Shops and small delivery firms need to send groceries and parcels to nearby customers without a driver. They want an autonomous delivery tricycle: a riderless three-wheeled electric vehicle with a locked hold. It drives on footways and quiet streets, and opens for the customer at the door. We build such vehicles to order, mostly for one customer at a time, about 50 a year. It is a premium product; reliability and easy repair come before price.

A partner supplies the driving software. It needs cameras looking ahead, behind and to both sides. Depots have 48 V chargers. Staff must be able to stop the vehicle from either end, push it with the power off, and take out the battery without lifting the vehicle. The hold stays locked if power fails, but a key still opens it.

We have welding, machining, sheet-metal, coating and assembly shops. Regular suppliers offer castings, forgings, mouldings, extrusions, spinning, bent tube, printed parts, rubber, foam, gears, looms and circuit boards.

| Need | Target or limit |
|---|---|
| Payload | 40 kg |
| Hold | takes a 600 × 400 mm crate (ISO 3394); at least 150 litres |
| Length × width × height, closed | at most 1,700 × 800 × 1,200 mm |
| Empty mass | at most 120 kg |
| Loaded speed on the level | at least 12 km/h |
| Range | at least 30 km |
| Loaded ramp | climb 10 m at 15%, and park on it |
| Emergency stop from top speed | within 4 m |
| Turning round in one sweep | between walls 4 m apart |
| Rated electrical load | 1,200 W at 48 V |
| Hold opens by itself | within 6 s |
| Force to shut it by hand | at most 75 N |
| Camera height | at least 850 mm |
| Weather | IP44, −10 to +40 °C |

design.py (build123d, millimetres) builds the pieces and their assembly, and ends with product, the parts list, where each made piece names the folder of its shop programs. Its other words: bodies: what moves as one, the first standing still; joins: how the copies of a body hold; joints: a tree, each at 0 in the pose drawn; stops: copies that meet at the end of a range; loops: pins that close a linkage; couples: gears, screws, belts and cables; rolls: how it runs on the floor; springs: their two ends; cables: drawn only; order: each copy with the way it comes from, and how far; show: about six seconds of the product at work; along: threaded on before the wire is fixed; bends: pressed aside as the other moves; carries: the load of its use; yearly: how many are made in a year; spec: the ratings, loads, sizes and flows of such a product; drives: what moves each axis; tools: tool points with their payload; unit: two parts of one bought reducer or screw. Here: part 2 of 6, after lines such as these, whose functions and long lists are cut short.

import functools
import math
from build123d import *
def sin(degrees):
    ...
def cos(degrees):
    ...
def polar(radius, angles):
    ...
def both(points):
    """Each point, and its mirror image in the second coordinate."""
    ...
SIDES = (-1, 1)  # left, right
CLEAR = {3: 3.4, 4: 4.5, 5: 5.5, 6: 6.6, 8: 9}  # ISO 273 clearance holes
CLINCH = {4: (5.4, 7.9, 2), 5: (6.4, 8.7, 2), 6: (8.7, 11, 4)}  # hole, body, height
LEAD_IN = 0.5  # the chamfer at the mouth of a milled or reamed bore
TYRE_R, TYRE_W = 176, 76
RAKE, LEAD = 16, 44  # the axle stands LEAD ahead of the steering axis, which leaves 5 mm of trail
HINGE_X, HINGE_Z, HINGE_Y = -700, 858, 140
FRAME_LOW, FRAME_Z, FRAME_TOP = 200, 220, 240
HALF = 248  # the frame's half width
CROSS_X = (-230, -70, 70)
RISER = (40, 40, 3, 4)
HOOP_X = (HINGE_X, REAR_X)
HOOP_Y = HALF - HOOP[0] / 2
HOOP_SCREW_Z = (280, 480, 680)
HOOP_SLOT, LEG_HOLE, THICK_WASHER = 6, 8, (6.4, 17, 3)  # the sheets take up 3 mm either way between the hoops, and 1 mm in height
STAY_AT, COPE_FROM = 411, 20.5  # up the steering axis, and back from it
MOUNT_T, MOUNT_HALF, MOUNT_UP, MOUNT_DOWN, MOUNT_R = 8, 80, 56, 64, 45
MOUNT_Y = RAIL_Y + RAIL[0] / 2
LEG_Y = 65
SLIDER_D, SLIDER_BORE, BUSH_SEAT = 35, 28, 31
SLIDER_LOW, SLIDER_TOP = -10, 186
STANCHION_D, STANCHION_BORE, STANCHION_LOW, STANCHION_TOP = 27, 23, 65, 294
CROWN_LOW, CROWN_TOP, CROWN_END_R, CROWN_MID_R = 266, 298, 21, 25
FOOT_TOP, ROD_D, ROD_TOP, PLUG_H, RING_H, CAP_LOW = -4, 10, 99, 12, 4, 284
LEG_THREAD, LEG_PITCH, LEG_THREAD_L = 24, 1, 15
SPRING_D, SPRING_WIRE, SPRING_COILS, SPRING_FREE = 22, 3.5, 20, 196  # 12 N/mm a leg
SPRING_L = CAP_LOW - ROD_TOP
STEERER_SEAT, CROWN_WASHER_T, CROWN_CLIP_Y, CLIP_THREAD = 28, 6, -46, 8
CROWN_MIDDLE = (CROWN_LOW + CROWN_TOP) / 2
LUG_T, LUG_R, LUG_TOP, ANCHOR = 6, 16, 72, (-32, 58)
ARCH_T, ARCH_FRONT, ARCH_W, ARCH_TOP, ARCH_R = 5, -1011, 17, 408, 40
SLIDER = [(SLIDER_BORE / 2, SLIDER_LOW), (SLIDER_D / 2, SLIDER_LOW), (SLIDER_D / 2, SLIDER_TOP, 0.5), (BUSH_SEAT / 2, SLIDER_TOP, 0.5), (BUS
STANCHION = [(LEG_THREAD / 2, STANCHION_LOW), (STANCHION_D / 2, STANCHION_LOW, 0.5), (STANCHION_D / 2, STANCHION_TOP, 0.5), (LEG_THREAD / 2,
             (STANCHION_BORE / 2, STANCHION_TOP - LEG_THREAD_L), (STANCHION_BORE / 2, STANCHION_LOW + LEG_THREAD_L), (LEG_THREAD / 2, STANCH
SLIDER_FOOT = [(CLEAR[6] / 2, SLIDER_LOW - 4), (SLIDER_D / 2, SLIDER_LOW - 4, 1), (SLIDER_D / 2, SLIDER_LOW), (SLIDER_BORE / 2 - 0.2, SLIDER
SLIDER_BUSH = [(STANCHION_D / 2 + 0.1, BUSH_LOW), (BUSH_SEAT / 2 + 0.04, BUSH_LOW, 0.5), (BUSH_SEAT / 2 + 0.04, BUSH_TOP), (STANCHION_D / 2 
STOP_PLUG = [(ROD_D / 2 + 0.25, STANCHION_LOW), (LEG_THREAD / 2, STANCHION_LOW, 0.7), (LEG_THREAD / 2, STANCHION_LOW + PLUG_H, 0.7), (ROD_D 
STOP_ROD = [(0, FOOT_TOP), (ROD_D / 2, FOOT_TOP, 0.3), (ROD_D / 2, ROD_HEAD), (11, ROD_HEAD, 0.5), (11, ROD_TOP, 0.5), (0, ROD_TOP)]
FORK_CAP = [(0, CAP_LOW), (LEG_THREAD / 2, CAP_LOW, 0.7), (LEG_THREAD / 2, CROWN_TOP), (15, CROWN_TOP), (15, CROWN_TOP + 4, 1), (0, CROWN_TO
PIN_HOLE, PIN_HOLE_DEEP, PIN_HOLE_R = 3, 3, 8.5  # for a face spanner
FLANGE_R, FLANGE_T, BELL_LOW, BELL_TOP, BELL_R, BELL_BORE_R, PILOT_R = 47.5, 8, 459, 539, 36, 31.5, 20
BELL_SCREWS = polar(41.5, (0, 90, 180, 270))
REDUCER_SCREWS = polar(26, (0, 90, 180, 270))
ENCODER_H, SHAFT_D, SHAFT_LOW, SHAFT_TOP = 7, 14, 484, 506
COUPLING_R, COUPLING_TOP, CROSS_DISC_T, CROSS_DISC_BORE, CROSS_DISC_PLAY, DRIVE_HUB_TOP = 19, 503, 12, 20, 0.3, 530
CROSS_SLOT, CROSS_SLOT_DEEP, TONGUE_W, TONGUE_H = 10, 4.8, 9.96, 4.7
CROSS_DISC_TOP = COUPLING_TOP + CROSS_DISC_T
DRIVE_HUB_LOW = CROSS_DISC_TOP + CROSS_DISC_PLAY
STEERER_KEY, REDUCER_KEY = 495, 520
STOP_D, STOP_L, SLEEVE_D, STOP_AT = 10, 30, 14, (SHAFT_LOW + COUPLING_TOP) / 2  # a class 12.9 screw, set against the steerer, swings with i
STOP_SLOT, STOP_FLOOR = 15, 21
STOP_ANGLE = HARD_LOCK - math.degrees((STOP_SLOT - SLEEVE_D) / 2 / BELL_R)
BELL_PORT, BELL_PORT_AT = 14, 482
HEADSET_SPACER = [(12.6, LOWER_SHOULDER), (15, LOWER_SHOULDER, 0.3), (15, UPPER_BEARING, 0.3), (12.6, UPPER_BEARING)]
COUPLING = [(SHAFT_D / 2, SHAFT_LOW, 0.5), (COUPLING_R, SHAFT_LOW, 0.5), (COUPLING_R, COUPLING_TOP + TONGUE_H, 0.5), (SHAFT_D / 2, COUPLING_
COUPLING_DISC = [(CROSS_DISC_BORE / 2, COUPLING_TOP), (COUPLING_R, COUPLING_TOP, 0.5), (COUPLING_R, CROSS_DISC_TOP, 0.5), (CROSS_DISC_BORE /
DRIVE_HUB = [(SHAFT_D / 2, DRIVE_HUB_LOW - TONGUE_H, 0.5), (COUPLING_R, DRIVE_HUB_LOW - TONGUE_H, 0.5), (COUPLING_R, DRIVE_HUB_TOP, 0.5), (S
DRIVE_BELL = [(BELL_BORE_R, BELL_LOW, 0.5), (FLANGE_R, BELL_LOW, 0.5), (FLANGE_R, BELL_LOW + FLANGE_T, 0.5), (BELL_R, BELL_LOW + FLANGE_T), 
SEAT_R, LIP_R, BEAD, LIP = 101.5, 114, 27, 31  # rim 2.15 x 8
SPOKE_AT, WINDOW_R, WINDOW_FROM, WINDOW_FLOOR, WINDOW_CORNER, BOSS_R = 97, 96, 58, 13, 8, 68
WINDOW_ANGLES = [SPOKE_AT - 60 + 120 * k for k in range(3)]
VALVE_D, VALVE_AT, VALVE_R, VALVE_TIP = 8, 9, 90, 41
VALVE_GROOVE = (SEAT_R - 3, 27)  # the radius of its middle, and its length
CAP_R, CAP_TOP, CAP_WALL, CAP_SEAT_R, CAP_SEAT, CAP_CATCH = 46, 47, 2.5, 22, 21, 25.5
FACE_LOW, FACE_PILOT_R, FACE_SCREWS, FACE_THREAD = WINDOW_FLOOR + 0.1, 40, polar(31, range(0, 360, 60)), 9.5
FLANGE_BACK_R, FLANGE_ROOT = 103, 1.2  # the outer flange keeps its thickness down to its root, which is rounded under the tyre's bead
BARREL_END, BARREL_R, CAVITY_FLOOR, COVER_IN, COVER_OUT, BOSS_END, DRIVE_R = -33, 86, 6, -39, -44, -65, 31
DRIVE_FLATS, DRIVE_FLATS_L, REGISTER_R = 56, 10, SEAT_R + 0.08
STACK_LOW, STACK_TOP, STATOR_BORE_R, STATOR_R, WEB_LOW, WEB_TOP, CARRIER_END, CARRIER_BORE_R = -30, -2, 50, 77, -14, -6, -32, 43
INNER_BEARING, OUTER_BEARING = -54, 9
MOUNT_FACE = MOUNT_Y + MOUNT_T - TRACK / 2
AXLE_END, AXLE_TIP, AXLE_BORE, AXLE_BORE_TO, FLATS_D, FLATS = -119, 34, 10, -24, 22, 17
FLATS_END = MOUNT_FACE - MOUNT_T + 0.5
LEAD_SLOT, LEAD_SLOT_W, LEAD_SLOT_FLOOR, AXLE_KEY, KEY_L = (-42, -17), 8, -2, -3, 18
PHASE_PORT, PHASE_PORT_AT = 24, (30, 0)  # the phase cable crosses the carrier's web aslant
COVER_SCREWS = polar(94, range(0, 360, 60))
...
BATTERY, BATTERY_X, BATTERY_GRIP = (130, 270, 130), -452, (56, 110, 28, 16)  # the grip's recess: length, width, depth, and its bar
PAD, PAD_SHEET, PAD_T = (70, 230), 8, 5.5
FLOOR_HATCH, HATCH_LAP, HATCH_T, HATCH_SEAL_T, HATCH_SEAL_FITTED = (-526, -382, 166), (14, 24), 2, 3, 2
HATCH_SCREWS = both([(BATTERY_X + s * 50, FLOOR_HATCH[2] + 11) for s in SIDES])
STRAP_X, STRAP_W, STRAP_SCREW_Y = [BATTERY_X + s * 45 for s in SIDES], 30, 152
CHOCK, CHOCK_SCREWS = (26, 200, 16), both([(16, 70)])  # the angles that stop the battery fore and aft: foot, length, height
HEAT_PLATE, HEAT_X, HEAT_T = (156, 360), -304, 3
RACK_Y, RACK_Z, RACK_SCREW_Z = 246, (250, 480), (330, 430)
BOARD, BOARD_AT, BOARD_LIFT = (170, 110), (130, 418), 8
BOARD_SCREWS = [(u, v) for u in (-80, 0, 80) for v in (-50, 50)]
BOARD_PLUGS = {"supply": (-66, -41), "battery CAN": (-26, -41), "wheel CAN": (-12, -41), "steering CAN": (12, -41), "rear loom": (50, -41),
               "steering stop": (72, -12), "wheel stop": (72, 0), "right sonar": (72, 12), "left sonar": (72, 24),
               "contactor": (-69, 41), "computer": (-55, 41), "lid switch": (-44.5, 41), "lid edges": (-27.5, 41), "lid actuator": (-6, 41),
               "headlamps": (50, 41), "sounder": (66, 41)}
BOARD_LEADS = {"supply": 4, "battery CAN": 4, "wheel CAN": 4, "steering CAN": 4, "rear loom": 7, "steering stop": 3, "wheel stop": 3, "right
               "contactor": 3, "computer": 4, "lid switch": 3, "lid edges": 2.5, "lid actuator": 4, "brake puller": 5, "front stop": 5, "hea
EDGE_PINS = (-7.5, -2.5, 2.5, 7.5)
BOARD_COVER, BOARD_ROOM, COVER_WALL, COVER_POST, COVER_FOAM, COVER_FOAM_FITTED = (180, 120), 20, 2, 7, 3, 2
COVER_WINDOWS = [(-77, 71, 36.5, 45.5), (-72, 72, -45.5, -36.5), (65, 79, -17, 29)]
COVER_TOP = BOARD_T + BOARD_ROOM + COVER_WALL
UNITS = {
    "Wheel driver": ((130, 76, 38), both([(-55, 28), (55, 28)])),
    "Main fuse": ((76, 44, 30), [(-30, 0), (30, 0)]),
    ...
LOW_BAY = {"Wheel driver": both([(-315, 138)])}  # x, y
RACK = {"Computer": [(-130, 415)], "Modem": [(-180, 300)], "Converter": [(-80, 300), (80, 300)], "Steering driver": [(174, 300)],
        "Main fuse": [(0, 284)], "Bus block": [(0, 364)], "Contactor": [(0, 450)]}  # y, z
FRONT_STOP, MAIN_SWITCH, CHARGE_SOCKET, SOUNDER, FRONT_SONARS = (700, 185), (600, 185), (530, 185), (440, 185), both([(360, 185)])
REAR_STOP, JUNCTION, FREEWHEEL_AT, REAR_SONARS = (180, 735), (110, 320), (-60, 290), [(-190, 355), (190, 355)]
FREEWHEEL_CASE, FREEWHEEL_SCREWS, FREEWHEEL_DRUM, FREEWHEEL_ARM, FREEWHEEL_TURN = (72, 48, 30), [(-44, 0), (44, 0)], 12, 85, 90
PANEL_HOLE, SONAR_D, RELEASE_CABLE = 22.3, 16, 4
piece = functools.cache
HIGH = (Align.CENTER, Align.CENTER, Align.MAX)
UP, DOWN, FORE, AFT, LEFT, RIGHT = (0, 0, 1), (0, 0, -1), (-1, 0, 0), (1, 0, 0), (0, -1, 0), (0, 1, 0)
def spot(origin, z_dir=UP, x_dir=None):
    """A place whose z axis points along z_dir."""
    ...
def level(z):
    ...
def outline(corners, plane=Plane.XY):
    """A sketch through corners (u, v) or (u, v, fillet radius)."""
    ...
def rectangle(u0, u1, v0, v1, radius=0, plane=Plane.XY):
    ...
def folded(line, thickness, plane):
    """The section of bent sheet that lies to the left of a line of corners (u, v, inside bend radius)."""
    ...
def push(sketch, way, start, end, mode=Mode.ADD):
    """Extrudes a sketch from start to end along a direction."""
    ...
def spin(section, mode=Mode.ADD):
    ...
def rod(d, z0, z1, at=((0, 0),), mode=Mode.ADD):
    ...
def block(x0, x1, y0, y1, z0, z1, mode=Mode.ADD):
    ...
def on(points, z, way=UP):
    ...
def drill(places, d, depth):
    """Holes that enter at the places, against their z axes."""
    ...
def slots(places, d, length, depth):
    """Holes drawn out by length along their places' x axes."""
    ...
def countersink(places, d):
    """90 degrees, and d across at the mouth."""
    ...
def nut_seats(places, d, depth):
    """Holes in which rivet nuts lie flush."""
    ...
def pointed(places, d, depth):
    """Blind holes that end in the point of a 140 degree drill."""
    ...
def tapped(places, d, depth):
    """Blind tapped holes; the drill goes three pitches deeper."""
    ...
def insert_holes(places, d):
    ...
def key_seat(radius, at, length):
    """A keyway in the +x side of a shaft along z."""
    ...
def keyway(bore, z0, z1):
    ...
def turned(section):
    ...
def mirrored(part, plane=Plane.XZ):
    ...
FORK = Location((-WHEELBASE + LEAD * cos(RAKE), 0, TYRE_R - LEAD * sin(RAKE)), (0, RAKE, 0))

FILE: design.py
def crown_outline():
    end, r = LEG_Y + CROWN_END_R, CROWN_END_R - 1
    return outline([(-CROWN_MID_R, 0, 80), (-r, -end, r - 2), (r, -end, r - 2), (CROWN_MID_R, 0, 80), (r, end, r - 2), (-r, end, r - 2)])


LEGS = [(0, s * LEG_Y) for s in SIDES]
LEG_SEAT = STANCHION_D - 0.04
CROWN_FLANK = Vector(CROWN_MID_R - CROWN_END_R + 1, LEG_Y + CROWN_END_R).normalized()
CROWN_CLIP = spot((CROWN_MID_R + CROWN_CLIP_Y * CROWN_FLANK.X / CROWN_FLANK.Y, CROWN_CLIP_Y, CROWN_MIDDLE), (CROWN_FLANK.Y, -CROWN_FLANK.X, 0), CROWN_FLANK)


@piece
def make_crown():
    """Its key clocks the steerer, and with it the lock stop, to the wheel."""
    with BuildPart() as p:
        push(crown_outline(), UP, CROWN_LOW, CROWN_TOP)
        drill(on([(0, 0)], CROWN_TOP), STEERER_SEAT, CROWN_TOP - CROWN_LOW)
        drill(on(LEGS, CROWN_LOW, DOWN), LEG_SEAT, STANCHION_TOP - CROWN_LOW)
        drill(on(LEGS, CROWN_TOP), LEG_THREAD + 0.5, CROWN_TOP - CROWN_LOW)
        countersink(on([(0, 0)], CROWN_TOP), STEERER_SEAT + 2 * LEAD_IN)
        countersink(on(LEGS, CROWN_LOW, DOWN), LEG_SEAT + 2 * LEAD_IN)
        keyway(STEERER_SEAT, CROWN_LOW, CROWN_TOP)
        tapped([CROWN_CLIP], 4, CLIP_THREAD)
    return p.part


@piece
def make_stanchion():
    return turned(STANCHION)


SPANNER_HOLES = [(-PIN_HOLE_R, 0), (PIN_HOLE_R, 0)]


@piece
def make_fork_cap():
    with BuildPart() as p:
        spin(FORK_CAP)
        pointed(on(SPANNER_HOLES, CROWN_TOP + 4), PIN_HOLE, PIN_HOLE_DEEP)
    return p.part


@piece
def make_stop_plug():
    with BuildPart() as p:
        spin(STOP_PLUG)
        pointed(on(SPANNER_HOLES, STANCHION_LOW, DOWN), PIN_HOLE, PIN_HOLE_DEEP)
    return p.part


ROD_THREAD = 13


@piece
def make_stop_rod():
    """Its head carries the spring, and ends the leg's travel outward."""
    with BuildPart() as p:
        spin(STOP_ROD)
        tapped(on([(0, 0)], FOOT_TOP, DOWN), 6, ROD_THREAD)
    return p.part


@piece
def make_fork_spring():
    return sleeve(SPRING_D - 2 * SPRING_WIRE, SPRING_D, SPRING_L)


@piece
def make_slider():
    return turned(SLIDER)


@piece
def make_slider_foot():
    return turned(SLIDER_FOOT)


@piece
def make_slider_bush():
    return turned(SLIDER_BUSH)


@piece
def make_axle_lug():
    back = -SLIDER_D / 2
    with BuildPart() as p:
        push(outline([(back, SLIDER_LOW + 4), (back, LUG_TOP), (2 - LEAD, LUG_TOP, 10), (-LEAD - LUG_R - 2, -LUG_R, 15), (10 - LEAD, -LUG_R, 10)]), UP, -LUG_T / 2, LUG_T / 2)
        drill(on([(-LEAD, 0)], LUG_T / 2), 12.3, LUG_T)
        drill(on([ANCHOR], LUG_T / 2), CLEAR[8], LUG_T)
    return p.part


@piece
def make_fork_arch():
    """Stands upright ahead of the legs, and ties the sliders together."""
    y, low = LEG_Y + ARCH_T / 2, 298
    with BuildPart() as p:
        push(folded([(y, low), (y, ARCH_TOP, ARCH_R), (-y, ARCH_TOP, ARCH_R), (-y, low)], ARCH_T, Plane.YZ), AFT, ARCH_FRONT, ARCH_FRONT + ARCH_W)
        split(bisect_by=Plane(FORK * spot((-SLIDER_D / 2, 0, 0), FORE)))
    return p.part


@piece
def make_headset_spacer():
    return turned(HEADSET_SPACER)


STOP_HOLE = spot((-COUPLING_R, 0, STOP_AT), FORE)
STOP_SCREW = spot((-SHAFT_D / 2 - STOP_L, 0, STOP_AT), FORE)
STOP_ENDS = [Rot(0, 0, s * STOP_ANGLE) * spot((-BELL_R, 0, STOP_AT), FORE) for s in SIDES]
BELL_WAY = Rot(0, 0, 45) * spot((BELL_R, 0, BELL_PORT_AT), AFT)
SET_SCREWS = [spot((COUPLING_R, 0, z), AFT) for z in (STOP_AT, REDUCER_KEY + 2)]


@piece
def make_coupling():
    """The hub on the steerer; its tongue runs along y."""
    with BuildPart() as p:
        spin(COUPLING)
        for s in SIDES:
            block(*sorted((s * TONGUE_W / 2, s * COUPLING_R)), -COUPLING_R, COUPLING_R, COUPLING_TOP, COUPLING_TOP + TONGUE_H, Mode.SUBTRACT)
        keyway(SHAFT_D, SHAFT_LOW, COUPLING_TOP)
        drill(SET_SCREWS[:1], 5, COUPLING_R)
        drill([STOP_HOLE], STOP_D, COUPLING_R)
    return p.part


@piece
def make_coupling_disc():
    """Greased. The reducer's peak of 50 N m bears on its flanks with 45 MPa."""
    with BuildPart() as p:
        spin(COUPLING_DISC)
        block(-CROSS_SLOT / 2, CROSS_SLOT / 2, -COUPLING_R, COUPLING_R, COUPLING_TOP, COUPLING_TOP + CROSS_SLOT_DEEP, Mode.SUBTRACT)
        block(-COUPLING_R, COUPLING_R, -CROSS_SLOT / 2, CROSS_SLOT / 2, CROSS_DISC_TOP - CROSS_SLOT_DEEP, CROSS_DISC_TOP, Mode.SUBTRACT)
    return p.part


@piece
def make_drive_hub():
    """The hub on the reducer; its tongue runs along x."""
    low = DRIVE_HUB_LOW - TONGUE_H
    with BuildPart() as p:
        spin(DRIVE_HUB)
        for s in SIDES:
            block(-COUPLING_R, COUPLING_R, *sorted((s * TONGUE_W / 2, s * COUPLING_R)), low, DRIVE_HUB_LOW, Mode.SUBTRACT)
        keyway(SHAFT_D, low, DRIVE_HUB_TOP)
        drill(SET_SCREWS[1:], 5, COUPLING_R)
    return p.part


@piece
def make_drive_bell():
    """Piloted on the head tube, it holds the reducer in line with the steerer; its slot limits the lock."""
    with BuildPart() as p:
        spin(DRIVE_BELL)
        drill(on(BELL_SCREWS, BELL_LOW + FLANGE_T), CLEAR[5], FLANGE_T)
        drill(on(REDUCER_SCREWS, BELL_TOP), CLEAR[5], FLANGE_T)
        drill(STOP_ENDS, STOP_SLOT, 8)
        block(-BELL_R, -STOP_FLOOR, -BELL_R, BELL_R, STOP_AT - STOP_SLOT / 2, STOP_AT + STOP_SLOT / 2, Mode.SUBTRACT)
        drill([BELL_WAY], BELL_PORT, 8)
    return p.part


BRACKET_FACE = -RISER[0] / 2 - BRACKET_T
PULLER_FEET = [spot((x, BRACKET_FACE, z), LEFT) for x, z in PULLER_SCREWS]
BRACKET_HOLES = [spot((x, BRACKET_FACE, STAY_AT), LEFT) for x in BRACKET_SCREW_X]


@piece
def make_puller_bracket():
    """Screwed to the side of the head stay. The cable's sheath bears on the puller itself, so that it carries only its weight"""
    front, rear, top = PULLER_X - PULLER_W / 2, BRACKET_SCREW_X[1] + 10, PULLER_SCREWS[1][1] + 10
    corners = [(front, STAY_AT - 14), (rear, STAY_AT - 14), (rear, STAY_AT + 20), (front + PULLER_W + 2, top), (front, top)]
    with BuildPart() as p:
        push(outline([(*c, 5) for c in corners], Plane.XZ), LEFT, RISER[0] / 2, -BRACKET_FACE)
        drill(BRACKET_HOLES, CLEAR[5], BRACKET_T)
        drill(PULLER_FEET, CLINCH[5][0], BRACKET_T)
    return p.part


# ================================================================ wheels
RIM_VALVE = Rot(0, 0, 30) * spot((SEAT_R, 0, 13), AFT)


def rim_section():
    return folded([(RIM_HOLE / 2, 0), (SEAT_R, 0, RIM_BEND), (SEAT_R, BEAD, RIM_BEND - 1), (LIP_R - 1, BEAD + 1.5)], RIM_T, Plane.XZ)


@piece
def make_rim_half():
    with BuildPart() as p:
        revolve(rim_section(), Axis.Z)
        drill(on(RIM_BOLTS + HUB_SCREWS, RIM_T), CLEAR[6], RIM_T)
    return p.part


@piece
def make_valve_rim_half():
    """Only this half has a hole for the valve, with its edge broken towards the tube"""
    with BuildPart() as p:
        add(make_rim_half())
        drill([RIM_VALVE], VALVE_D, 2 * RIM_T)
        countersink([RIM_VALVE], VALVE_D + 2 * LEAD_IN)
    return p.part


@piece
def make_front_hub():
    with BuildPart() as p:
        spin(FRONT_HUB)
        drill(on(HUB_SCREWS, -RIM_T), 6, HUB_FLANGE_T)
    return p.part


@piece
def make_brake_drum():
    with BuildPart() as p:
        spin(BRAKE_DRUM)
        drill(on(HUB_SCREWS, RIM_T + DRUM_WALL), CLEAR[6], DRUM_WALL)
    return p.part


@piece
def make_front_axle():
    return turned(FRONT_AXLE)


@piece
def make_hub_spacer():
    return turned(HUB_SPACER)


@piece
def make_axle_spacer():
    return turned(AXLE_SPACER)


@piece
def wheel_window():
    """One of the three shallow openings between the spokes."""
    with BuildSketch() as s:
        Circle(WINDOW_R)
        split(bisect_by=Plane.YZ.offset(WINDOW_FROM))
        fillet(s.vertices(), WINDOW_CORNER)
        Circle(BOSS_R, mode=Mode.SUBTRACT)
        fillet([v for v in s.vertices() if abs(math.hypot(v.X, v.Y) - BOSS_R) < 0.01], 30)
    return s.sketch


WHEEL_VALVE = Rot(0, 0, WINDOW_ANGLES[0]) * Pos(VALVE_R, 0, VALVE_AT)
COVER_THREAD = 13


def valve_groove():
    """Open towards the face, so that tyre and tube slide on with the valve"""
    with BuildSketch() as s:
        with Locations(polar(VALVE_GROOVE[0], WINDOW_ANGLES[:1])):
            SlotOverall(VALVE_GROOVE[1], VALVE_D, rotation=WINDOW_ANGLES[0])
    return s.sketch


@piece
def make_wheel_body():
    """The motor's shell, which is also the rim's well. Its 7 mm end wall takes the 7 kN with which 2 bar push the face off, at 60 MPa."""
    with BuildPart() as p:
        spin(WHEEL_BODY)
        push(valve_groove(), UP, VALVE_AT - VALVE_D / 2, WINDOW_FLOOR, Mode.SUBTRACT)
        tapped(on(FACE_SCREWS, CAP_SEAT), 6, FACE_THREAD)
        tapped(on(COVER_SCREWS, BARREL_END, DOWN), 5, COVER_THREAD)
    return p.part


@piece
def make_wheel_face():
    """Three spokes and the outer rim flange, piloted on the motor's shell."""
    with BuildPart() as p:
        spin(WHEEL_FACE)
        fillet([e for e in p.edges().filter_by(GeomType.CIRCLE).filter_by_position(Axis.Z, BEAD, BEAD) if math.isclose(e.radius, SEAT_R)], FLANGE_ROOT)
        for angle in WINDOW_ANGLES:
            push(Rot(0, 0, angle) * wheel_window(), UP, WINDOW_FLOOR, LIP, Mode.SUBTRACT)
        drill(on(FACE_SCREWS, BEAD), CLEAR[6], BEAD - CAP_SEAT)
    return p.part


COUNTERBORE, COUNTERBORE_DEEP = 10, 5.5


@piece
def make_motor_cover():
    """The inner rim flange; the flats on its boss drive the brake disc."""
    with BuildPart() as p:
        spin(MOTOR_COVER)
        for s in SIDES:
            block(-DRIVE_R, DRIVE_R, *sorted((s * DRIVE_FLATS / 2, s * (DRIVE_R + 1))), BOSS_END, BOSS_END + DRIVE_FLATS_L, Mode.SUBTRACT)
        drill(on(COVER_SCREWS, COVER_OUT, DOWN), CLEAR[5], BARREL_END - COVER_OUT)
        drill(on(COVER_SCREWS, COVER_OUT, DOWN), COUNTERBORE, COUNTERBORE_DEEP)
    return p.part


@piece
def make_rear_axle():
    """Hollow from its inner end to a slot, through which the motor's leads pass."""
    with BuildPart() as p:
        spin(REAR_AXLE)
        pointed(on([(0, 0)], AXLE_END, DOWN), AXLE_BORE, AXLE_BORE_TO - AXLE_END)
        for s in SIDES:
            block(-FLATS_D, FLATS_D, *sorted((s * FLATS / 2, s * FLATS_D)), FLATS_END, MOUNT_FACE, Mode.SUBTRACT)
        with BuildSketch(Plane.YZ.offset(LEAD_SLOT_FLOOR)):
            with Locations((0, sum(LEAD_SLOT) / 2)):
                SlotOverall(LEAD_SLOT[1] - LEAD_SLOT[0], LEAD_SLOT_W, rotation=90)
        extrude(amount=FLATS_D, mode=Mode.SUBTRACT)
        key_seat(10, AXLE_KEY, KEY_L)
    return p.part


HALL_THREAD = 8


@piece
def make_stator_carrier():
    with BuildPart() as p:
        spin(STATOR_CARRIER)
        keyway(20, WEB_LOW, OUTER_BEARING)
        drill(on(CARRIER_HOLES, WEB_TOP), CARRIER_HOLE, WEB_TOP - WEB_LOW)
        tapped(on(HALL_SCREWS, CARRIER_END, DOWN), 3, HALL_THREAD)
        drill(on([PHASE_PORT_AT], WEB_TOP), PHASE_PORT, WEB_TOP - WEB_LOW)
    return p.part


def hall_outline():
    return outline([(HALL_IN_R, -44, 2), (35, -44, 6), (HALL_R, -18, 20), (HALL_R, 18, 20), (35, 44, 6), (HALL_IN_R, 44, 2)])


@piece
def make_hall_board():
    """Its encoder chip faces the pole ring on the cover, and the leads of the Hall latches plug into it"""
    with BuildPart() as p:
        push(hall_outline(), UP, 0, BOARD_T)
        drill(on(HALL_SCREWS, BOARD_T), 3.2, BOARD_T)
    return p.part


# ================================================================ plates and boards in the bays
@piece
def make_battery_strap():
    low, top, y = BELLY_LOW + SHEET, BELLY_LOW + SHEET + PAD_T + BATTERY[2], BATTERY[1] / 2 + 0.5
    with BuildPart() as p:
        line = [(-STRAP_SCREW_Y - 12, low), (-y, low, SHEET), (-y, top, SHEET), (y, top, SHEET), (y, low, SHEET), (STRAP_SCREW_Y + 12, low)]
        push(folded(line, SHEET, Plane.YZ), AFT, -STRAP_W / 2, STRAP_W / 2)
        drill(on(both([(0, STRAP_SCREW_Y)]), low + SHEET), CLEAR[5], SHEET)
    return p.part


@piece
def make_battery_stop():
    """An angle whose upright lies against the battery, with its foot under it."""
    foot, length, high = CHOCK
    with BuildPart() as p:
        push(folded([(0, high), (0, 0, SHEET), (foot, 0)], SHEET, Plane.XZ), LEFT, -length / 2, length / 2)
        drill(on(CHOCK_SCREWS, SHEET), CLINCH[5][0], SHEET)
    return p.part


@piece
def make_battery_pad():
    """Foam, squeezed from 8 to 5.5 mm; it presses the battery into its straps with 340 N."""
    with BuildPart() as p:
        push(rectangle(-PAD[0] / 2, PAD[0] / 2, -PAD[1] / 2, PAD[1] / 2, 10), UP, 0, PAD_SHEET)
    return p.part


@piece
def make_heat_plate():
    with BuildPart() as p:
        push(rectangle(HEAT_X - HEAT_PLATE[0] / 2, HEAT_X + HEAT_PLATE[0] / 2, -HEAT_PLATE[1] / 2, HEAT_PLATE[1] / 2, 8), UP, 0, HEAT_T)
        drill(on(unit_screws(LOW_BAY), HEAT_T), CLEAR[4], HEAT_T)
    return p.part

STANDOFFS = [(BOARD_AT[0] + u, BOARD_AT[1] + v) for u, v in BOARD_SCREWS]
RACK_SCREWS = [(s * HOOP_Y, z) for s in SIDES for z in RACK_SCREW_Z]


@piece
def make_electronics_rack():
    """x and y are the robot's y and z."""
    with BuildPart() as p:
        push(rectangle(-RACK_Y, RACK_Y, *RACK_Z, 8), UP, 0, SHEET)
        drill(on(RACK_SCREWS, SHEET), CLEAR[5], SHEET)
        drill(on(unit_screws(RACK), SHEET), CLINCH[4][0], SHEET)
        drill(on(STANDOFFS, SHEET), 4.2, SHEET)
    return p.part


@piece
def make_vehicle_board():
    """Stop relays, watchdog, CAN, and the outputs for contactor, brakes, lid, lock, lamps and sounder."""
    with BuildPart() as p:
        push(rectangle(-BOARD[0] / 2, BOARD[0] / 2, -BOARD[1] / 2, BOARD[1] / 2, 3), UP, 0, BOARD_T)
        drill(on(BOARD_SCREWS, BOARD_T), 3.2, BOARD_T)
    return p.part


def cover_outline(inset=0.0):
    u, v = (size / 2 - inset for size in BOARD_COVER)
    return rectangle(-u, u, -v, v, 7 - inset)


@piece
def make_board_cover():
    """Its posts stand on the board, and the board's screws hold both."""
    rim = COVER_FOAM_FITTED - BOARD_LIFT
    with BuildPart() as p:
        push(cover_outline(), UP, rim, COVER_TOP)
        push(cover_outline(COVER_WALL), UP, rim, COVER_TOP - COVER_WALL, Mode.SUBTRACT)
        rod(COVER_POST, BOARD_T, COVER_TOP, BOARD_SCREWS)
        drill(on(BOARD_SCREWS, COVER_TOP), CLEAR[3], COVER_TOP)
        for window in COVER_WINDOWS:
            push(rectangle(*window, 2), UP, COVER_TOP - COVER_WALL, COVER_TOP, Mode.SUBTRACT)
    return p.part


@piece
def make_cover_gasket():
    """Foam, which the cover's rim squeezes from 3 to 2 mm."""
    with BuildPart() as p:
        push(cover_outline(-1.5), UP, 0, COVER_FOAM)
        push(cover_outline(COVER_WALL + 2), UP, 0, COVER_FOAM, Mode.SUBTRACT)
    return p.part


@piece
def make_lead_seal():
    """Self-adhesive foam; the slits through which the leads are laid in are left out"""
    with BuildPart() as p:
        push(cover_outline(), UP, 0, COVER_FOAM)
        push(rectangle(-72, 56, -28, 28, 6), UP, 0, COVER_FOAM, Mode.SUBTRACT)
        drill(on(BOARD_SCREWS, COVER_FOAM), 6, COVER_FOAM)
        for name, (u, v) in BOARD_PLUGS.items():
            drill(on([(u + aside, v) for aside in (EDGE_PINS if name == "lid edges" else [0])], COVER_FOAM), BOARD_LEADS[name], COVER_FOAM)
    return p.part


# ================================================================ the skin
def facet_line(wall, z, back=0.0):
    """The side panel's outline at depth z, on a surface that lies wall inside the skin."""
    f = z / DISH
    x0, x1, y0, y1 = (a + (b - a) * f + math.copysign(wall * math.hypot(b - a, DISH) / DISH + back, b - a) for a, b in zip(BODY, FIELD))
    radii = [r + (FIELD_R - r) * f - wall - back for r in BODY_R]
    return outline([(*c, r) for c, r in zip(((x0, y1), (x0, y0), (x1, y0), (x1, y1)), radii)], level(z))


@piece
def dish(wall=0.0, under=0.0):
    """Four facets that rise from the body's outline to the flat field, with a soft edge round the field."""
    top, drop, blend = DISH - wall, 2.3 - 0.27 * wall, 3.4 - 0.4 * wall
    with BuildPart() as p:
        loft([facet_line(wall, -under), facet_line(wall, top - drop)], ruled=True)
        loft([facet_line(wall, top - drop * (1 - t) ** 2, blend * t * t) for t in (0, 0.25, 0.5, 0.75, 1)])
    return p.part


def wheel_arch():
    """It runs out of the panel's sill and tail in two small blends."""
    _, rear, low, _ = BODY
    ahead, above = ARCH_X - 2 * ARCH_TIP_R, ARCH_Z + 2 * ARCH_TIP_R
    return outline([(ahead, 0), (rear + 50, 0), (rear + 50, above), (rear + 1, above), (rear + 1, ARCH_Z, ARCH_TIP_R), (ARCH_X, ARCH_Z, WHEEL_ARCH_R), (ARCH_X, low - 1, ARCH_TIP_R), (ahead, low - 1)])


LAMP = spot((BODY[1] + (FIELD[1] - BODY[1]) * LAMP_OUT / DISH, LAMP_Z, LAMP_OUT), (DISH, 0, BODY[1] - FIELD[1]), (0, 1, 0))


@piece
def make_left_panel():
    """x and y are the robot's x and z; z points outward."""
    with BuildPart() as p:
        add(dish())
        add(dish(PANEL_WALL, 1), mode=Mode.SUBTRACT)
        split(bisect_by=level(PANEL_GAP))
        push(wheel_arch(), UP, -1, DISH, Mode.SUBTRACT)
        drill([LAMP], LAMP_HOLE, 2 * PANEL_WALL)
    return p.part


@piece
def make_right_panel():
    return mirrored(make_left_panel(), Plane.YZ)


def panel_boss(rise, run):
    """A post with a bonding pad under a facet that has risen by rise at the post, and by DISH over its whole run. The facet climbs towards +x.

    The posts are glued while screwed to a spare side frame, which sets their pattern.
    """
    slope = math.atan2(DISH, run) if run else 0
    height = rise - PANEL_WALL / math.cos(slope)
    pad = Plane(origin=(0, 0, height), x_dir=(math.cos(slope), 0, math.sin(slope)), z_dir=(-math.sin(slope), 0, math.cos(slope)))
    with BuildPart() as p:
        rod(BOSS_D, 0, height + BOSS_D)
        split(bisect_by=pad.offset(-1), keep=Keep.BOTTOM)
        with Locations(pad.location):
            Cylinder(BOSS_PAD / 2, SHELL, align=HIGH)
        insert_holes(on([(0, 0)], 0, DOWN), 5)
    return p.part


@piece
def make_top_boss():
    return panel_boss(DISH, 0)


@piece
def make_arch_boss():
    return panel_boss((ARCH_BOSSES[0][1] - BODY[2]) * DISH / (FIELD[2] - BODY[2]), FIELD[2] - BODY[2])


@piece
def make_sill_boss():
    return panel_boss((SILL_BOSSES[0][1] - BODY[2]) * DISH / (FIELD[2] - BODY[2]), FIELD[2] - BODY[2])


@piece
def make_front_boss():
    return panel_boss((FRONT_BOSSES[0][0] - BODY[0]) * DISH / (FIELD[0] - BODY[0]), FIELD[0] - BODY[0])


def side_holes(points, side=-1):
    return [spot((x, side * SKIN_Y, z), (0, side, 0)) for x, z in points]


FENDER_NUTS = [(x, TYRE_R + z) for x, z in FENDER_SCREWS]
LAMP_WAY, LAMP_WAY_D = (194, LAMP_Z), 22


@piece
def make_left_side_frame():
    """The black wall behind the wheel; it carries side panel, fender, deck and floor."""
    front, rear, low, top = (v + s * SHEET for v, s in zip(BODY, (1, -1, 1, -1)))
    bend = 2 * SHEET
    with BuildPart() as p:
        wall = outline([(front + bend, top - bend, BODY_R[0] - 6), (front + bend, low + bend, BODY_R[1] - 6), (FLOOR_END, low + bend), (FLOOR_END, TYRE_R, 8),
                        *[(*c, 8) for c in BUMPER[::-1]], (rear - bend, top - bend, BODY_R[3] - 6)], Plane.XZ)
        push(wall, LEFT, HALF, SKIN_Y)
        drill(side_holes([(0, TYRE_R)]), 2 * DRIVE_R + 18, SHEET)
        for window in FRAME_WINDOWS:
            push(rectangle(*window, 40, Plane.XZ), LEFT, HALF, SKIN_Y, Mode.SUBTRACT)
        # Flanges at top, bottom, front and rear
        push(folded([(-SKIN_Y + 16, top), (-SKIN_Y, top, SHEET), (-SKIN_Y, top - 10)], SHEET, Plane.YZ), AFT, -740, 155)
        push(folded([(-SKIN_Y, low + 10), (-SKIN_Y, low, SHEET), (-SKIN_Y + 38, low)], SHEET, Plane.YZ), AFT, -712, -240)
        push(folded([(front, -SKIN_Y + 30), (front, -SKIN_Y, SHEET), (front + 10, -SKIN_Y)], SHEET, Plane.XY), UP, 230, 750)
        push(folded([(rear - 10, -SKIN_Y), (rear, -SKIN_Y, SHEET), (rear, -SKIN_Y + 30)], SHEET, Plane.XY), UP, 410, 750)
        drill(side_holes([(HOOP_X[0], z) for z in HOOP_SCREW_Z]), LEG_HOLE, SHEET)
        slots([spot((HOOP_X[1], -SKIN_Y, z), LEFT, AFT) for z in HOOP_SCREW_Z], LEG_HOLE, HOOP_SLOT, SHEET)
        drill(side_holes(TOP_BOSSES + ARCH_BOSSES + SILL_BOSSES + FRONT_BOSSES + SKIRT_SCREWS), CLEAR[5], SHEET)
        drill(side_holes(FENDER_NUTS), CLINCH[6][0], SHEET)
        drill(side_holes([LAMP_WAY]), LAMP_WAY_D, SHEET)
        drill(on((BELLY_SCREWS + FLOOR_SCREWS)[::2], low, DOWN), CLINCH[6][0], SHEET)
        drill([spot((front, -FLANGE_Y, z), FORE) for z in FRONT_SCREW_Z] + [spot((rear, -FLANGE_Y, z), AFT) for z in TAIL_SCREW_Z], CLINCH[5][0], SHEET)
    return p.part


@piece
def make_right_side_frame():
    return mirrored(make_left_side_frame())


@piece
def make_left_arch_liner():
    """Closes the hollow of the side panel round the wheel arch."""
    def depth(z):
        return (z - BODY[2]) * DISH / (FIELD[2] - BODY[2]) - PANEL_WALL - 1.5

    knee = ARCH_Z - WHEEL_ARCH_R
    with BuildPart() as blank:
        push(folded([(ARCH_X, ARCH_LINER_FROM), (ARCH_X, ARCH_Z, WHEEL_ARCH_R), (ARCH_LINER_TO, ARCH_Z)], ARCH_LINER_T, Plane.XZ), LEFT, SKIN_Y, SKIN_Y + DISH)
        edge = [(-SKIN_Y, 0), (-SKIN_Y, ARCH_Z + 5), (-SKIN_Y - depth(ARCH_Z), ARCH_Z + 5), (-SKIN_Y - depth(ARCH_Z), ARCH_Z - 1), (-SKIN_Y - depth(knee), knee), (-SKIN_Y - depth(ARCH_LINER_FROM), ARCH_LINER_FROM - 1)]
        push(outline(edge, Plane.YZ), AFT, BODY[0], BODY[1], Mode.INTERSECT)
        rear = [(ARCH_LINER_TO - 108, -SKIN_Y - 76), (ARCH_LINER_TO - 62, -SKIN_Y - 66), (ARCH_LINER_TO, -SKIN_Y - 4), (ARCH_LINER_TO + 5, -SKIN_Y - 4), (ARCH_LINER_TO + 5, -SKIN_Y - DISH), (ARCH_LINER_TO - 108, -SKIN_Y - DISH)]
        push(outline(rear), UP, 0, BODY[3], Mode.SUBTRACT)
    # Its edges stand square to the sheet
    bend = min(blank.faces().filter_by(GeomType.CYLINDER), key=lambda face: face.radius)
    with BuildPart() as p:
        thicken([blank.faces().filter_by(Plane.YZ).sort_by_distance((ARCH_X + 5, -SKIN_Y, knee))[0], bend, blank.faces().filter_by(Plane.XY).sort_by_distance((0, -SKIN_Y, ARCH_Z - 5))[0]], -ARCH_LINER_T)
    return p.part


@piece
def make_right_arch_liner():
    return mirrored(make_left_arch_liner())


@piece
def fender_body(wall=0.0):
    """Two fenders end to end, as they are formed: a round dish with a lip at each side."""
    with BuildPart() as lips:
        lip = [(FENDER_TIP - wall, FENDER_LOW + 12 - wall / 2), (FENDER_TIP - 56, FENDER_LOW + 54 - 1.2 * wall)]
        corners = lip + [(-x, y) for x, y in lip[::-1]]
        extrude(outline(corners + [(-x, -y) for x, y in corners]), amount=FENDER_DEEP - 26 - wall, taper=3)
        fillet([e for e in lips.edges() if e.center().Z > 1], 9 - wall)
    with BuildPart() as p:
        shoulder = (FENDER_R - 5.5 - wall, FENDER_DEEP - 7 - 0.85 * wall, FENDER_SHOULDER - wall)
        revolve(outline([(0, 0), (FENDER_R - wall, 0), shoulder, (FENDER_IN_R - 12, FENDER_DEEP + 2 - wall), (0, FENDER_DEEP + 2 - wall)], Plane.XZ), Axis.Z)
        add(lips.part)
    return p.part


def fender_brim():
    half, high, radius = FENDER_BRIM
    return outline([(-half, FENDER_LOW), (half, FENDER_LOW), (half, high, radius), (-half, high, radius)])


@piece
def make_fender():
    with BuildPart() as p:
        add(fender_body())
        extrude(fender_brim(), amount=FENDER_WALL, dir=UP)
        add(fender_body(FENDER_WALL), mode=Mode.SUBTRACT)
        split(bisect_by=Plane.XZ.offset(-FENDER_LOW), keep=Keep.BOTTOM)
        spin([(0, -1), (FENDER_IN_R, -1), (FENDER_IN_R, FENDER_DEEP), (FENDER_IN_R + 3, FENDER_DEEP + 3), (0, FENDER_DEEP + 3)], Mode.SUBTRACT)  # the opening, its edge broken
        drill(on(FENDER_SCREWS, FENDER_WALL), CLEAR[6], FENDER_WALL)
    return p.part


def front_holes(points):
    return [spot((BODY[0], y, z), FORE) for z, y in points]


FRONT_UNITS = [FRONT_STOP, MAIN_SWITCH, CHARGE_SOCKET, SOUNDER]


def unit_screws(places):
    """The screws of the cased units that stand at the places."""
    return [(u + du, v + dv) for name, spots in places.items() for u, v in spots for du, dv in UNITS[name][1]]


@piece
def make_front_panel():
    """The body's front and floor, in one strip."""
    front, _, low, top = BODY
    with BuildPart() as p:
        line = [(SEAM_X, top), (front, top, BODY_R[0] - SHEET), (front, low, BODY_R[1] - SHEET), (FLOOR_END - 2 * SHEET, low)]
        push(folded(line, SHEET, Plane.XZ), LEFT, -SKIN_Y, SKIN_Y)
        push(folded([(FLOOR_END - 10, low), (FLOOR_END, low, SHEET), (FLOOR_END, PAN_LOW)], SHEET, Plane.XZ), LEFT, -PAN_Y, PAN_Y)
        # Openings and holes
        push(rectangle(-COLUMN_SLOT_Y, COLUMN_SLOT_Y, COLUMN_SLOT_Z, top + 30, 12, Plane.YZ), AFT, front - 1, SEAM_X + 1, Mode.SUBTRACT)
        push(rectangle(HATCH[0] + 4, HATCH[1], -HATCH[2], HATCH[2], 6), UP, low, low + SHEET, Mode.SUBTRACT)
        drill(front_holes(COLUMN_SCREWS + NOSE_SCREWS + both([(z, FLANGE_Y) for z in FRONT_SCREW_Z])), CLEAR[5], SHEET)
        drill(front_holes(FRONT_SONARS), SONAR_D + 0.4, SHEET)
        drill(front_holes(FRONT_UNITS), PANEL_HOLE, SHEET)
        drill(on(BELLY_SCREWS + FLOOR_SCREWS, low, DOWN), CLEAR[6], SHEET)
        drill(on(unit_screws(LOW_BAY), low, DOWN), CLEAR[4], SHEET)
        drill([spot((FLOOR_END, y, z), AFT) for y, z in GROMMETS], GROMMET_D, SHEET)
    return p.part


def deck_opening():
    """The loading opening, with the slot for the lid's actuator."""
    half = [(RAM_SLOT_X, RAM_SLOT_Y, 10), (OPENING[0], RAM_SLOT_Y, RAM_SLOT_R), (OPENING[0], OPENING_Y, OPENING_R), (OPENING[1], OPENING_Y, OPENING_R)]
    return outline([(x, -y, r) for x, y, r in half] + half[::-1])


HINGE_SCREWS = both([(HINGE_X, HINGE_Y + s * HINGE_SCREW_Y) for s in SIDES])
# Front and tail, left and right
EDGE_START = EDGE_X[0] - EDGE[0] / 2 + EDGE_LEAD
END_EDGES = [spot((x, END_EDGE_L / 2 - EDGE_LEAD, BODY[3]), UP, LEFT) for x in EDGE_X]
SIDE_EDGES = [spot((EDGE_START, s * EDGE_Y, BODY[3]), UP, AFT) for s in SIDES]
TAIL_UNITS = [spot((BODY[1], y, z), AFT, RIGHT) for y, z in (REAR_STOP, KEY_CYLINDER)]


@piece
def make_top_deck():
    """The body's top and tail, in one strip."""
    _, rear, _, top = BODY
    with BuildPart() as p:
        push(folded([(rear, ARCH_Z + 2 * SHEET), (rear, top, BODY_R[3] - SHEET), (SEAM_X + 0.5, top)], SHEET, Plane.XZ), LEFT, -SKIN_Y, SKIN_Y)
        push(folded([(SKIRT_X + 1, ARCH_Z), (rear, ARCH_Z, SHEET), (rear, ARCH_Z + 10)], SHEET, Plane.XZ), LEFT, -216, 216)
        push(deck_opening(), UP, top - SHEET, top, Mode.SUBTRACT)
        push(rectangle(*HOOK_SLOT[:2], -HOOK_SLOT[2], HOOK_SLOT[2]), UP, top - 2 * SHEET, top, Mode.SUBTRACT)
        drill(on(HINGE_SCREWS, top), CLEAR[5], SHEET)
        slots([Pos(*at, top) for at in DECK_SCREWS], CLEAR[5], HOOP_SLOT, SHEET)
        drill(END_EDGES + SIDE_EDGES, EDGE_STUB + 1, SHEET)
        drill(TAIL_UNITS, PANEL_HOLE, SHEET)
        drill([spot((rear, y, z), AFT) for z, y in both([(z, FLANGE_Y) for z in TAIL_SCREW_Z])], CLEAR[5], SHEET)
    return p.part


@piece
def make_deck_collar():
    """One half; it lines the loading opening, and leads drips into the liner"""
    (front, rear), half = OPENING, OPENING_Y
    with BuildPart() as p:
        line = [(front, RAM_SLOT_Y + RAM_SLOT_R), (front, half, OPENING_R), (rear, half, OPENING_R), (rear, 0.5)]
        push(folded(line, DECK_COLLAR_T, Plane.XY), UP, -DECK_COLLAR_H / 2, DECK_COLLAR_H / 2)
    return p.part


@piece
def make_seam_cover():
    """Bedded in sealant and held down by the hinges, it laps the joint of front panel and deck, and fits round the column"""
    (front, rear), (notch_x, notch_y), top = SEAM_COVER, SEAM_NOTCH, BODY[3] + SEAM_COVER_T
    half = [(notch_x, notch_y), (front, notch_y), (front, SKIN_Y, 2), (rear, SKIN_Y, 2)]
    with BuildPart() as p:
        push(outline(half + [(c[0], -c[1], *c[2:]) for c in half[::-1]]), UP, BODY[3], top)
        drill(on(HINGE_SCREWS, top), CLEAR[5], SEAM_COVER_T)
    return p.part


def tail_holes(points):
    return [spot((SKIRT_X, y, z), AFT) for y, z in points]


JUNCTION_SCREWS = unit_screws({"Junction box": [JUNCTION]})
FREEWHEEL = spot((SKIRT_X, *FREEWHEEL_AT), AFT, RIGHT)
FREEWHEEL_HOLES = [FREEWHEEL * Pos(*at, 0) for at in FREEWHEEL_SCREWS]


def freewheel_opening():
    with BuildSketch(Plane(FREEWHEEL)) as s:
        RectangleRounded(FREEWHEEL_CASE[0] + 1, FREEWHEEL_CASE[1] + 1, 4)
    return s.sketch


@piece
def make_rear_skirt():
    """Set back between the side frames, so that they guard its lever and sensors"""
    with BuildPart() as p:
        push(folded([(SKIRT_X - 24, BODY[2] + 2), (SKIRT_X, SKIRT_KNEE, SHEET), (SKIRT_X, ARCH_Z)], SHEET, Plane.XZ), LEFT, 3 * SHEET - HALF, HALF - 3 * SHEET)
        tabs = folded([(SKIRT_X - 30, -HALF), (SKIRT_X, -HALF, SHEET), (SKIRT_X, HALF, SHEET), (SKIRT_X - 30, HALF)], SHEET, Plane.XY)
        for _, z in SKIRT_SCREWS:
            push(tabs, UP, z - 18, z + 18)
        drill([at for s in SIDES for at in side_holes(SKIRT_SCREWS, s)], CLINCH[5][0], 2 * SHEET)
        push(freewheel_opening(), FORE, 0, SHEET, Mode.SUBTRACT)
        drill(FREEWHEEL_HOLES, CLINCH[4][0], SHEET)
        drill(tail_holes(REAR_SONARS), SONAR_D + 0.4, SHEET)
        drill(tail_holes(JUNCTION_SCREWS), CLEAR[4], SHEET)
    return p.part


PAN_SCREWS = both([(x, LINER_SCREW_Y) for x in CROSS_X[1:]])


@piece
def make_splash_pan():
    """Closes the body under the rear of the frame, as far as the skirt"""
    with BuildPart() as p:
        push(rectangle(FLOOR_END - SHEET, SKIRT_X - SHEET, -PAN_Y, PAN_Y, 3), UP, PAN_LOW, FRAME_LOW)
        for s in SIDES:
            push(rectangle(-MOUNT_HALF - 3, MOUNT_HALF + 3, *sorted((s * (MOUNT_Y - 4), s * SKIN_Y)), 2), UP, PAN_LOW, FRAME_LOW, Mode.SUBTRACT)
        drill(on(PAN_SCREWS, FRAME_LOW), CLEAR[6], PAN_T)
        drill(on(DRAINS[1:], FRAME_LOW), DRAIN_HOLE, PAN_T)
    return p.part


STRAP_SCREWS = both([(x, STRAP_SCREW_Y) for x in STRAP_X])
BATTERY_STOPS = [spot((BATTERY_X + s * (BATTERY[0] / 2 + SHEET + 0.5), 0, BELLY_LOW + SHEET), UP, (-s, 0, 0)) for s in SIDES]
BATTERY_STOP_SCREWS = [tuple((at * Pos(*hole, 0)).position)[:2] for at in BATTERY_STOPS for hole in CHOCK_SCREWS]


@piece
def make_belly_plate():
    """A shallow tray that carries the battery; its sides stop short of its ends, and the four gaps drain the bay."""
    under = BODY[2] - SHEET
    with BuildPart() as p:
        hat = [(-BELLY_FLANGE, under), (-BELLY_Y, under, SHEET), (-BELLY_Y, BELLY_LOW, SHEET), (BELLY_Y, BELLY_LOW, SHEET), (BELLY_Y, under, SHEET), (BELLY_FLANGE, under)]
        push(folded(hat, SHEET, Plane.YZ), AFT, BELLY[0] + BELLY_VENT, BELLY[1] - BELLY_VENT)
        push(folded([(BELLY[0], BODY[2]), (BELLY[0], BELLY_LOW, SHEET), (BELLY[1], BELLY_LOW, SHEET), (BELLY[1], BODY[2])], SHEET, Plane.XZ), LEFT, -BELLY_Y + 8, BELLY_Y - 8)
        drill(on(BELLY_SCREWS, under, DOWN), CLEAR[6], SHEET)
        drill(on(BATTERY_STOP_SCREWS, BELLY_LOW, DOWN), CLEAR[5], SHEET)
        drill(on(STRAP_SCREWS, BELLY_LOW, DOWN), CLINCH[5][0], SHEET)
        drill(on(DRAINS[:1], BELLY_LOW, DOWN), DRAIN_HOLE, SHEET)
    return p.part


def liner_plan(wall, z):
    """The liner's outline at height z: a rounded box with flutes."""
    inset = wall + (LINER_TOP - z) * sin(LINER_DRAFT) / cos(LINER_DRAFT)
    out = RIB_R - RIB_DEEP
    flutes = both([(x, LINER_Y + out) for x in LINER_RIBS_X]) + [(LINER[1] + out, y) for y in LINER_RIBS_Y]
    with BuildSketch(level(z)) as s:
        add(rectangle(LINER[0] + inset, LINER[1] - inset, inset - LINER_Y, LINER_Y - inset, LINER_R - inset))
        with Locations(flutes):
            Circle(RIB_R + inset, mode=Mode.SUBTRACT)
        fillet([v for v in s.vertices() if any(abs(math.dist((v.X, v.Y), at) - RIB_R - inset) < 0.01 for at in flutes)], LINER_R - inset)
    return s.sketch


@piece
def liner_body(wall=0.0):
    """A tapered box, stiffened by flutes in its walls and ribs in its floor."""
    with BuildPart() as p:
        extrude(liner_plan(wall, LINER_TOP - wall), amount=FRAME_TOP - LINER_TOP + 2 * wall, dir=UP, taper=LINER_DRAFT)
        with BuildSketch(Plane.XZ) as floor:
            add(rectangle(LINER[0] - 5, LINER[1] + 5, FRAME_TOP + wall, LINER_TOP))
            with Locations([(x, FRAME_TOP + RIB_DEEP - RIB_R) for x in FLOOR_RIBS]):
                Circle(RIB_R + wall, mode=Mode.SUBTRACT)
            fillet([v for v in floor.vertices() if LINER[0] < v.X < LINER[1]], LINER_R - wall)
        extrude(amount=LINER_Y + 5, both=True, mode=Mode.INTERSECT)
        rims = [e for e in p.edges() if e.bounding_box().size.Z < 2 * RIB_DEEP and e.bounding_box().size.Y < LINER_Y]
        fillet(rims, LINER_EDGE - wall)
    return p.part


LINER_SCREWS = both([(x, LINER_SCREW_Y) for x in CROSS_X[::2]])


def liner_opening():
    """It clears the deck's collar, and at the rear also the last move with which the deck goes in."""
    more = DECK_COLLAR_T + MOUTH_PLAY
    return rectangle(OPENING[0] - more, OPENING[1] + more + DECK_SLIDE, -OPENING_Y - more, OPENING_Y + more, OPENING_R + more)


def floor_hatch(lap=(0, 0), radius=6):
    front, rear, half = FLOOR_HATCH
    return rectangle(front - lap[0], rear + lap[0], -half - lap[1], half + lap[1], radius)


SERVICE_PLACE = spot((LINER[0] + LINER_WALL + (LINER_TOP - SERVICE_Z) * sin(LINER_DRAFT) / cos(LINER_DRAFT), 0, SERVICE_Z), (cos(LINER_DRAFT), 0, sin(LINER_DRAFT)), RIGHT)
SERVICE_HOLES = [SERVICE_PLACE * Pos(*at, 0) for at in SERVICE_SCREWS]
ACCESS_HOLES = [spot((x, s * (LINER_Y - LINER_WALL - (LINER_TOP - z) * sin(LINER_DRAFT) / cos(LINER_DRAFT)), z), (0, -s * cos(LINER_DRAFT), sin(LINER_DRAFT)), AFT)
                for s in SIDES for x, z in TOP_BOSSES + ARCH_BOSSES]


def service_opening():
    return rectangle(-SERVICE_HALF[0], SERVICE_HALF[0], SERVICE_Z - SERVICE_HALF[1], SERVICE_Z + SERVICE_HALF[1], 30, Plane.YZ)


def spine_notch():
    half, floor = SPINE_NOTCH
    return rectangle(-half, half, floor, LINER_TOP + 20, half - 1, Plane.YZ)


@piece
def make_service_cover():
    """Behind it lie fuses, boards, computer, actuator and the column's screws"""
    half, high = (size + SERVICE_LAP for size in SERVICE_HALF)
    with BuildPart() as p:
        push(rectangle(-half, half, -high, high, 12), UP, 0, SERVICE_T)
        drill(on(SERVICE_SCREWS, SERVICE_T), CLEAR[6], SERVICE_T)
    return p.part


LINER_FLOOR_Z = FRAME_TOP + LINER_WALL
HATCH_COVER_Z = LINER_FLOOR_Z + HATCH_SEAL_FITTED


@piece
def make_hatch_cover():
    """Under it lies the battery"""
    with BuildPart() as p:
        push(floor_hatch(HATCH_LAP, 12), UP, HATCH_COVER_Z, HATCH_COVER_Z + HATCH_T)
        drill(on(HATCH_SCREWS, HATCH_COVER_Z + HATCH_T), CLEAR[6], HATCH_T)
    return p.part


@piece
def make_hatch_seal():
    """Foam, squeezed from 3 to 2 mm"""
    top = LINER_FLOOR_Z + HATCH_SEAL_T
    with BuildPart() as p:
        push(floor_hatch(HATCH_LAP, 12), UP, LINER_FLOOR_Z, top)
        push(floor_hatch(), UP, LINER_FLOOR_Z, top, Mode.SUBTRACT)
        drill(on(HATCH_SCREWS, top), CLEAR[6], HATCH_SEAL_T)
    return p.part


@piece
def make_cargo_liner():
    """171 litres"""
    with BuildPart() as p:
        add(liner_body())
        add(liner_body(LINER_WALL), mode=Mode.SUBTRACT)
        push(liner_opening(), UP, LINER_TOP - 2 * LINER_WALL, LINER_TOP, Mode.SUBTRACT)
        push(floor_hatch(), UP, FRAME_TOP, LINER_FLOOR_Z, Mode.SUBTRACT)
        for cut in (service_opening(), spine_notch()):
            push(cut, AFT, LINER[0] - 1, OPENING[0] + 2, Mode.SUBTRACT)
        drill(on(LINER_SCREWS, FRAME_TOP, DOWN), LINER_HOLE, 2 * LINER_WALL)
        nut_seats(SERVICE_HOLES + on(HATCH_SCREWS, LINER_FLOOR_Z), 5, 2 * LINER_WALL)
        drill([at * Pos(0, 0, 1) for at in ACCESS_HOLES], ACCESS_D, LINER_WALL + 2)
    return p.part


def prow(wall=0.0):
    """The side view that column and nose share."""
    shift = wall * math.hypot(1, (BODY[0] - COLUMN_X) / (COLUMN_KNEE - NOSE_LOW))
    knee = COLUMN_KNEE + (shift - wall) * (COLUMN_KNEE - NOSE_LOW) / (BODY[0] - COLUMN_X)
    return outline([(COLUMN_X + wall, COLUMN_TOP + 5), (COLUMN_X + wall, knee, COLUMN_KNEE_R - wall), (BODY[0] + shift, NOSE_LOW), (COLUMN_REAR - wall, NOSE_LOW), (COLUMN_REAR - wall, COLUMN_TOP + 5)], Plane.XZ)


@piece
def prow_body(wall=0.0):
    with BuildPart() as p:
        extrude(prow(wall), amount=COLUMN_Y - wall, both=True)
        fillet([e for e in p.edges() if abs(e.center().Y) > 1 and e.center().X < BODY[0] and NOSE_LOW < e.center().Z < COLUMN_TOP], COLUMN_EDGE - wall)
        half = [(COLUMN_Y + 5, NOSE_LOW - 5), (COLUMN_Y + 5, COLUMN_CHAMFER[0][1] - 14), *COLUMN_CHAMFER[1:]]
        half = [(y - 1.2 * wall, z + (z == COLUMN_TOP) * bool(wall)) for y, z in half]
        push(outline(half + [(-y, z) for y, z in half[::-1]], Plane.YZ), AFT, COLUMN_X - 5, 0, Mode.INTERSECT)
    return p.part


def body_room():
    return outline([(BODY[0], BODY[3], BODY_R[0]), (BODY[0], 0), (0, 0), (0, BODY[3])], Plane.XZ)


BOWDEN_WAY, BOWDEN_WAY_D = (22, -24), 72  # beside the steerer, where the brake cable swings with the fork
HEADLAMPS = [spot((COLUMN_X, s * HEADLAMP_Y, HEADLAMP_Z), FORE) for s in SIDES]
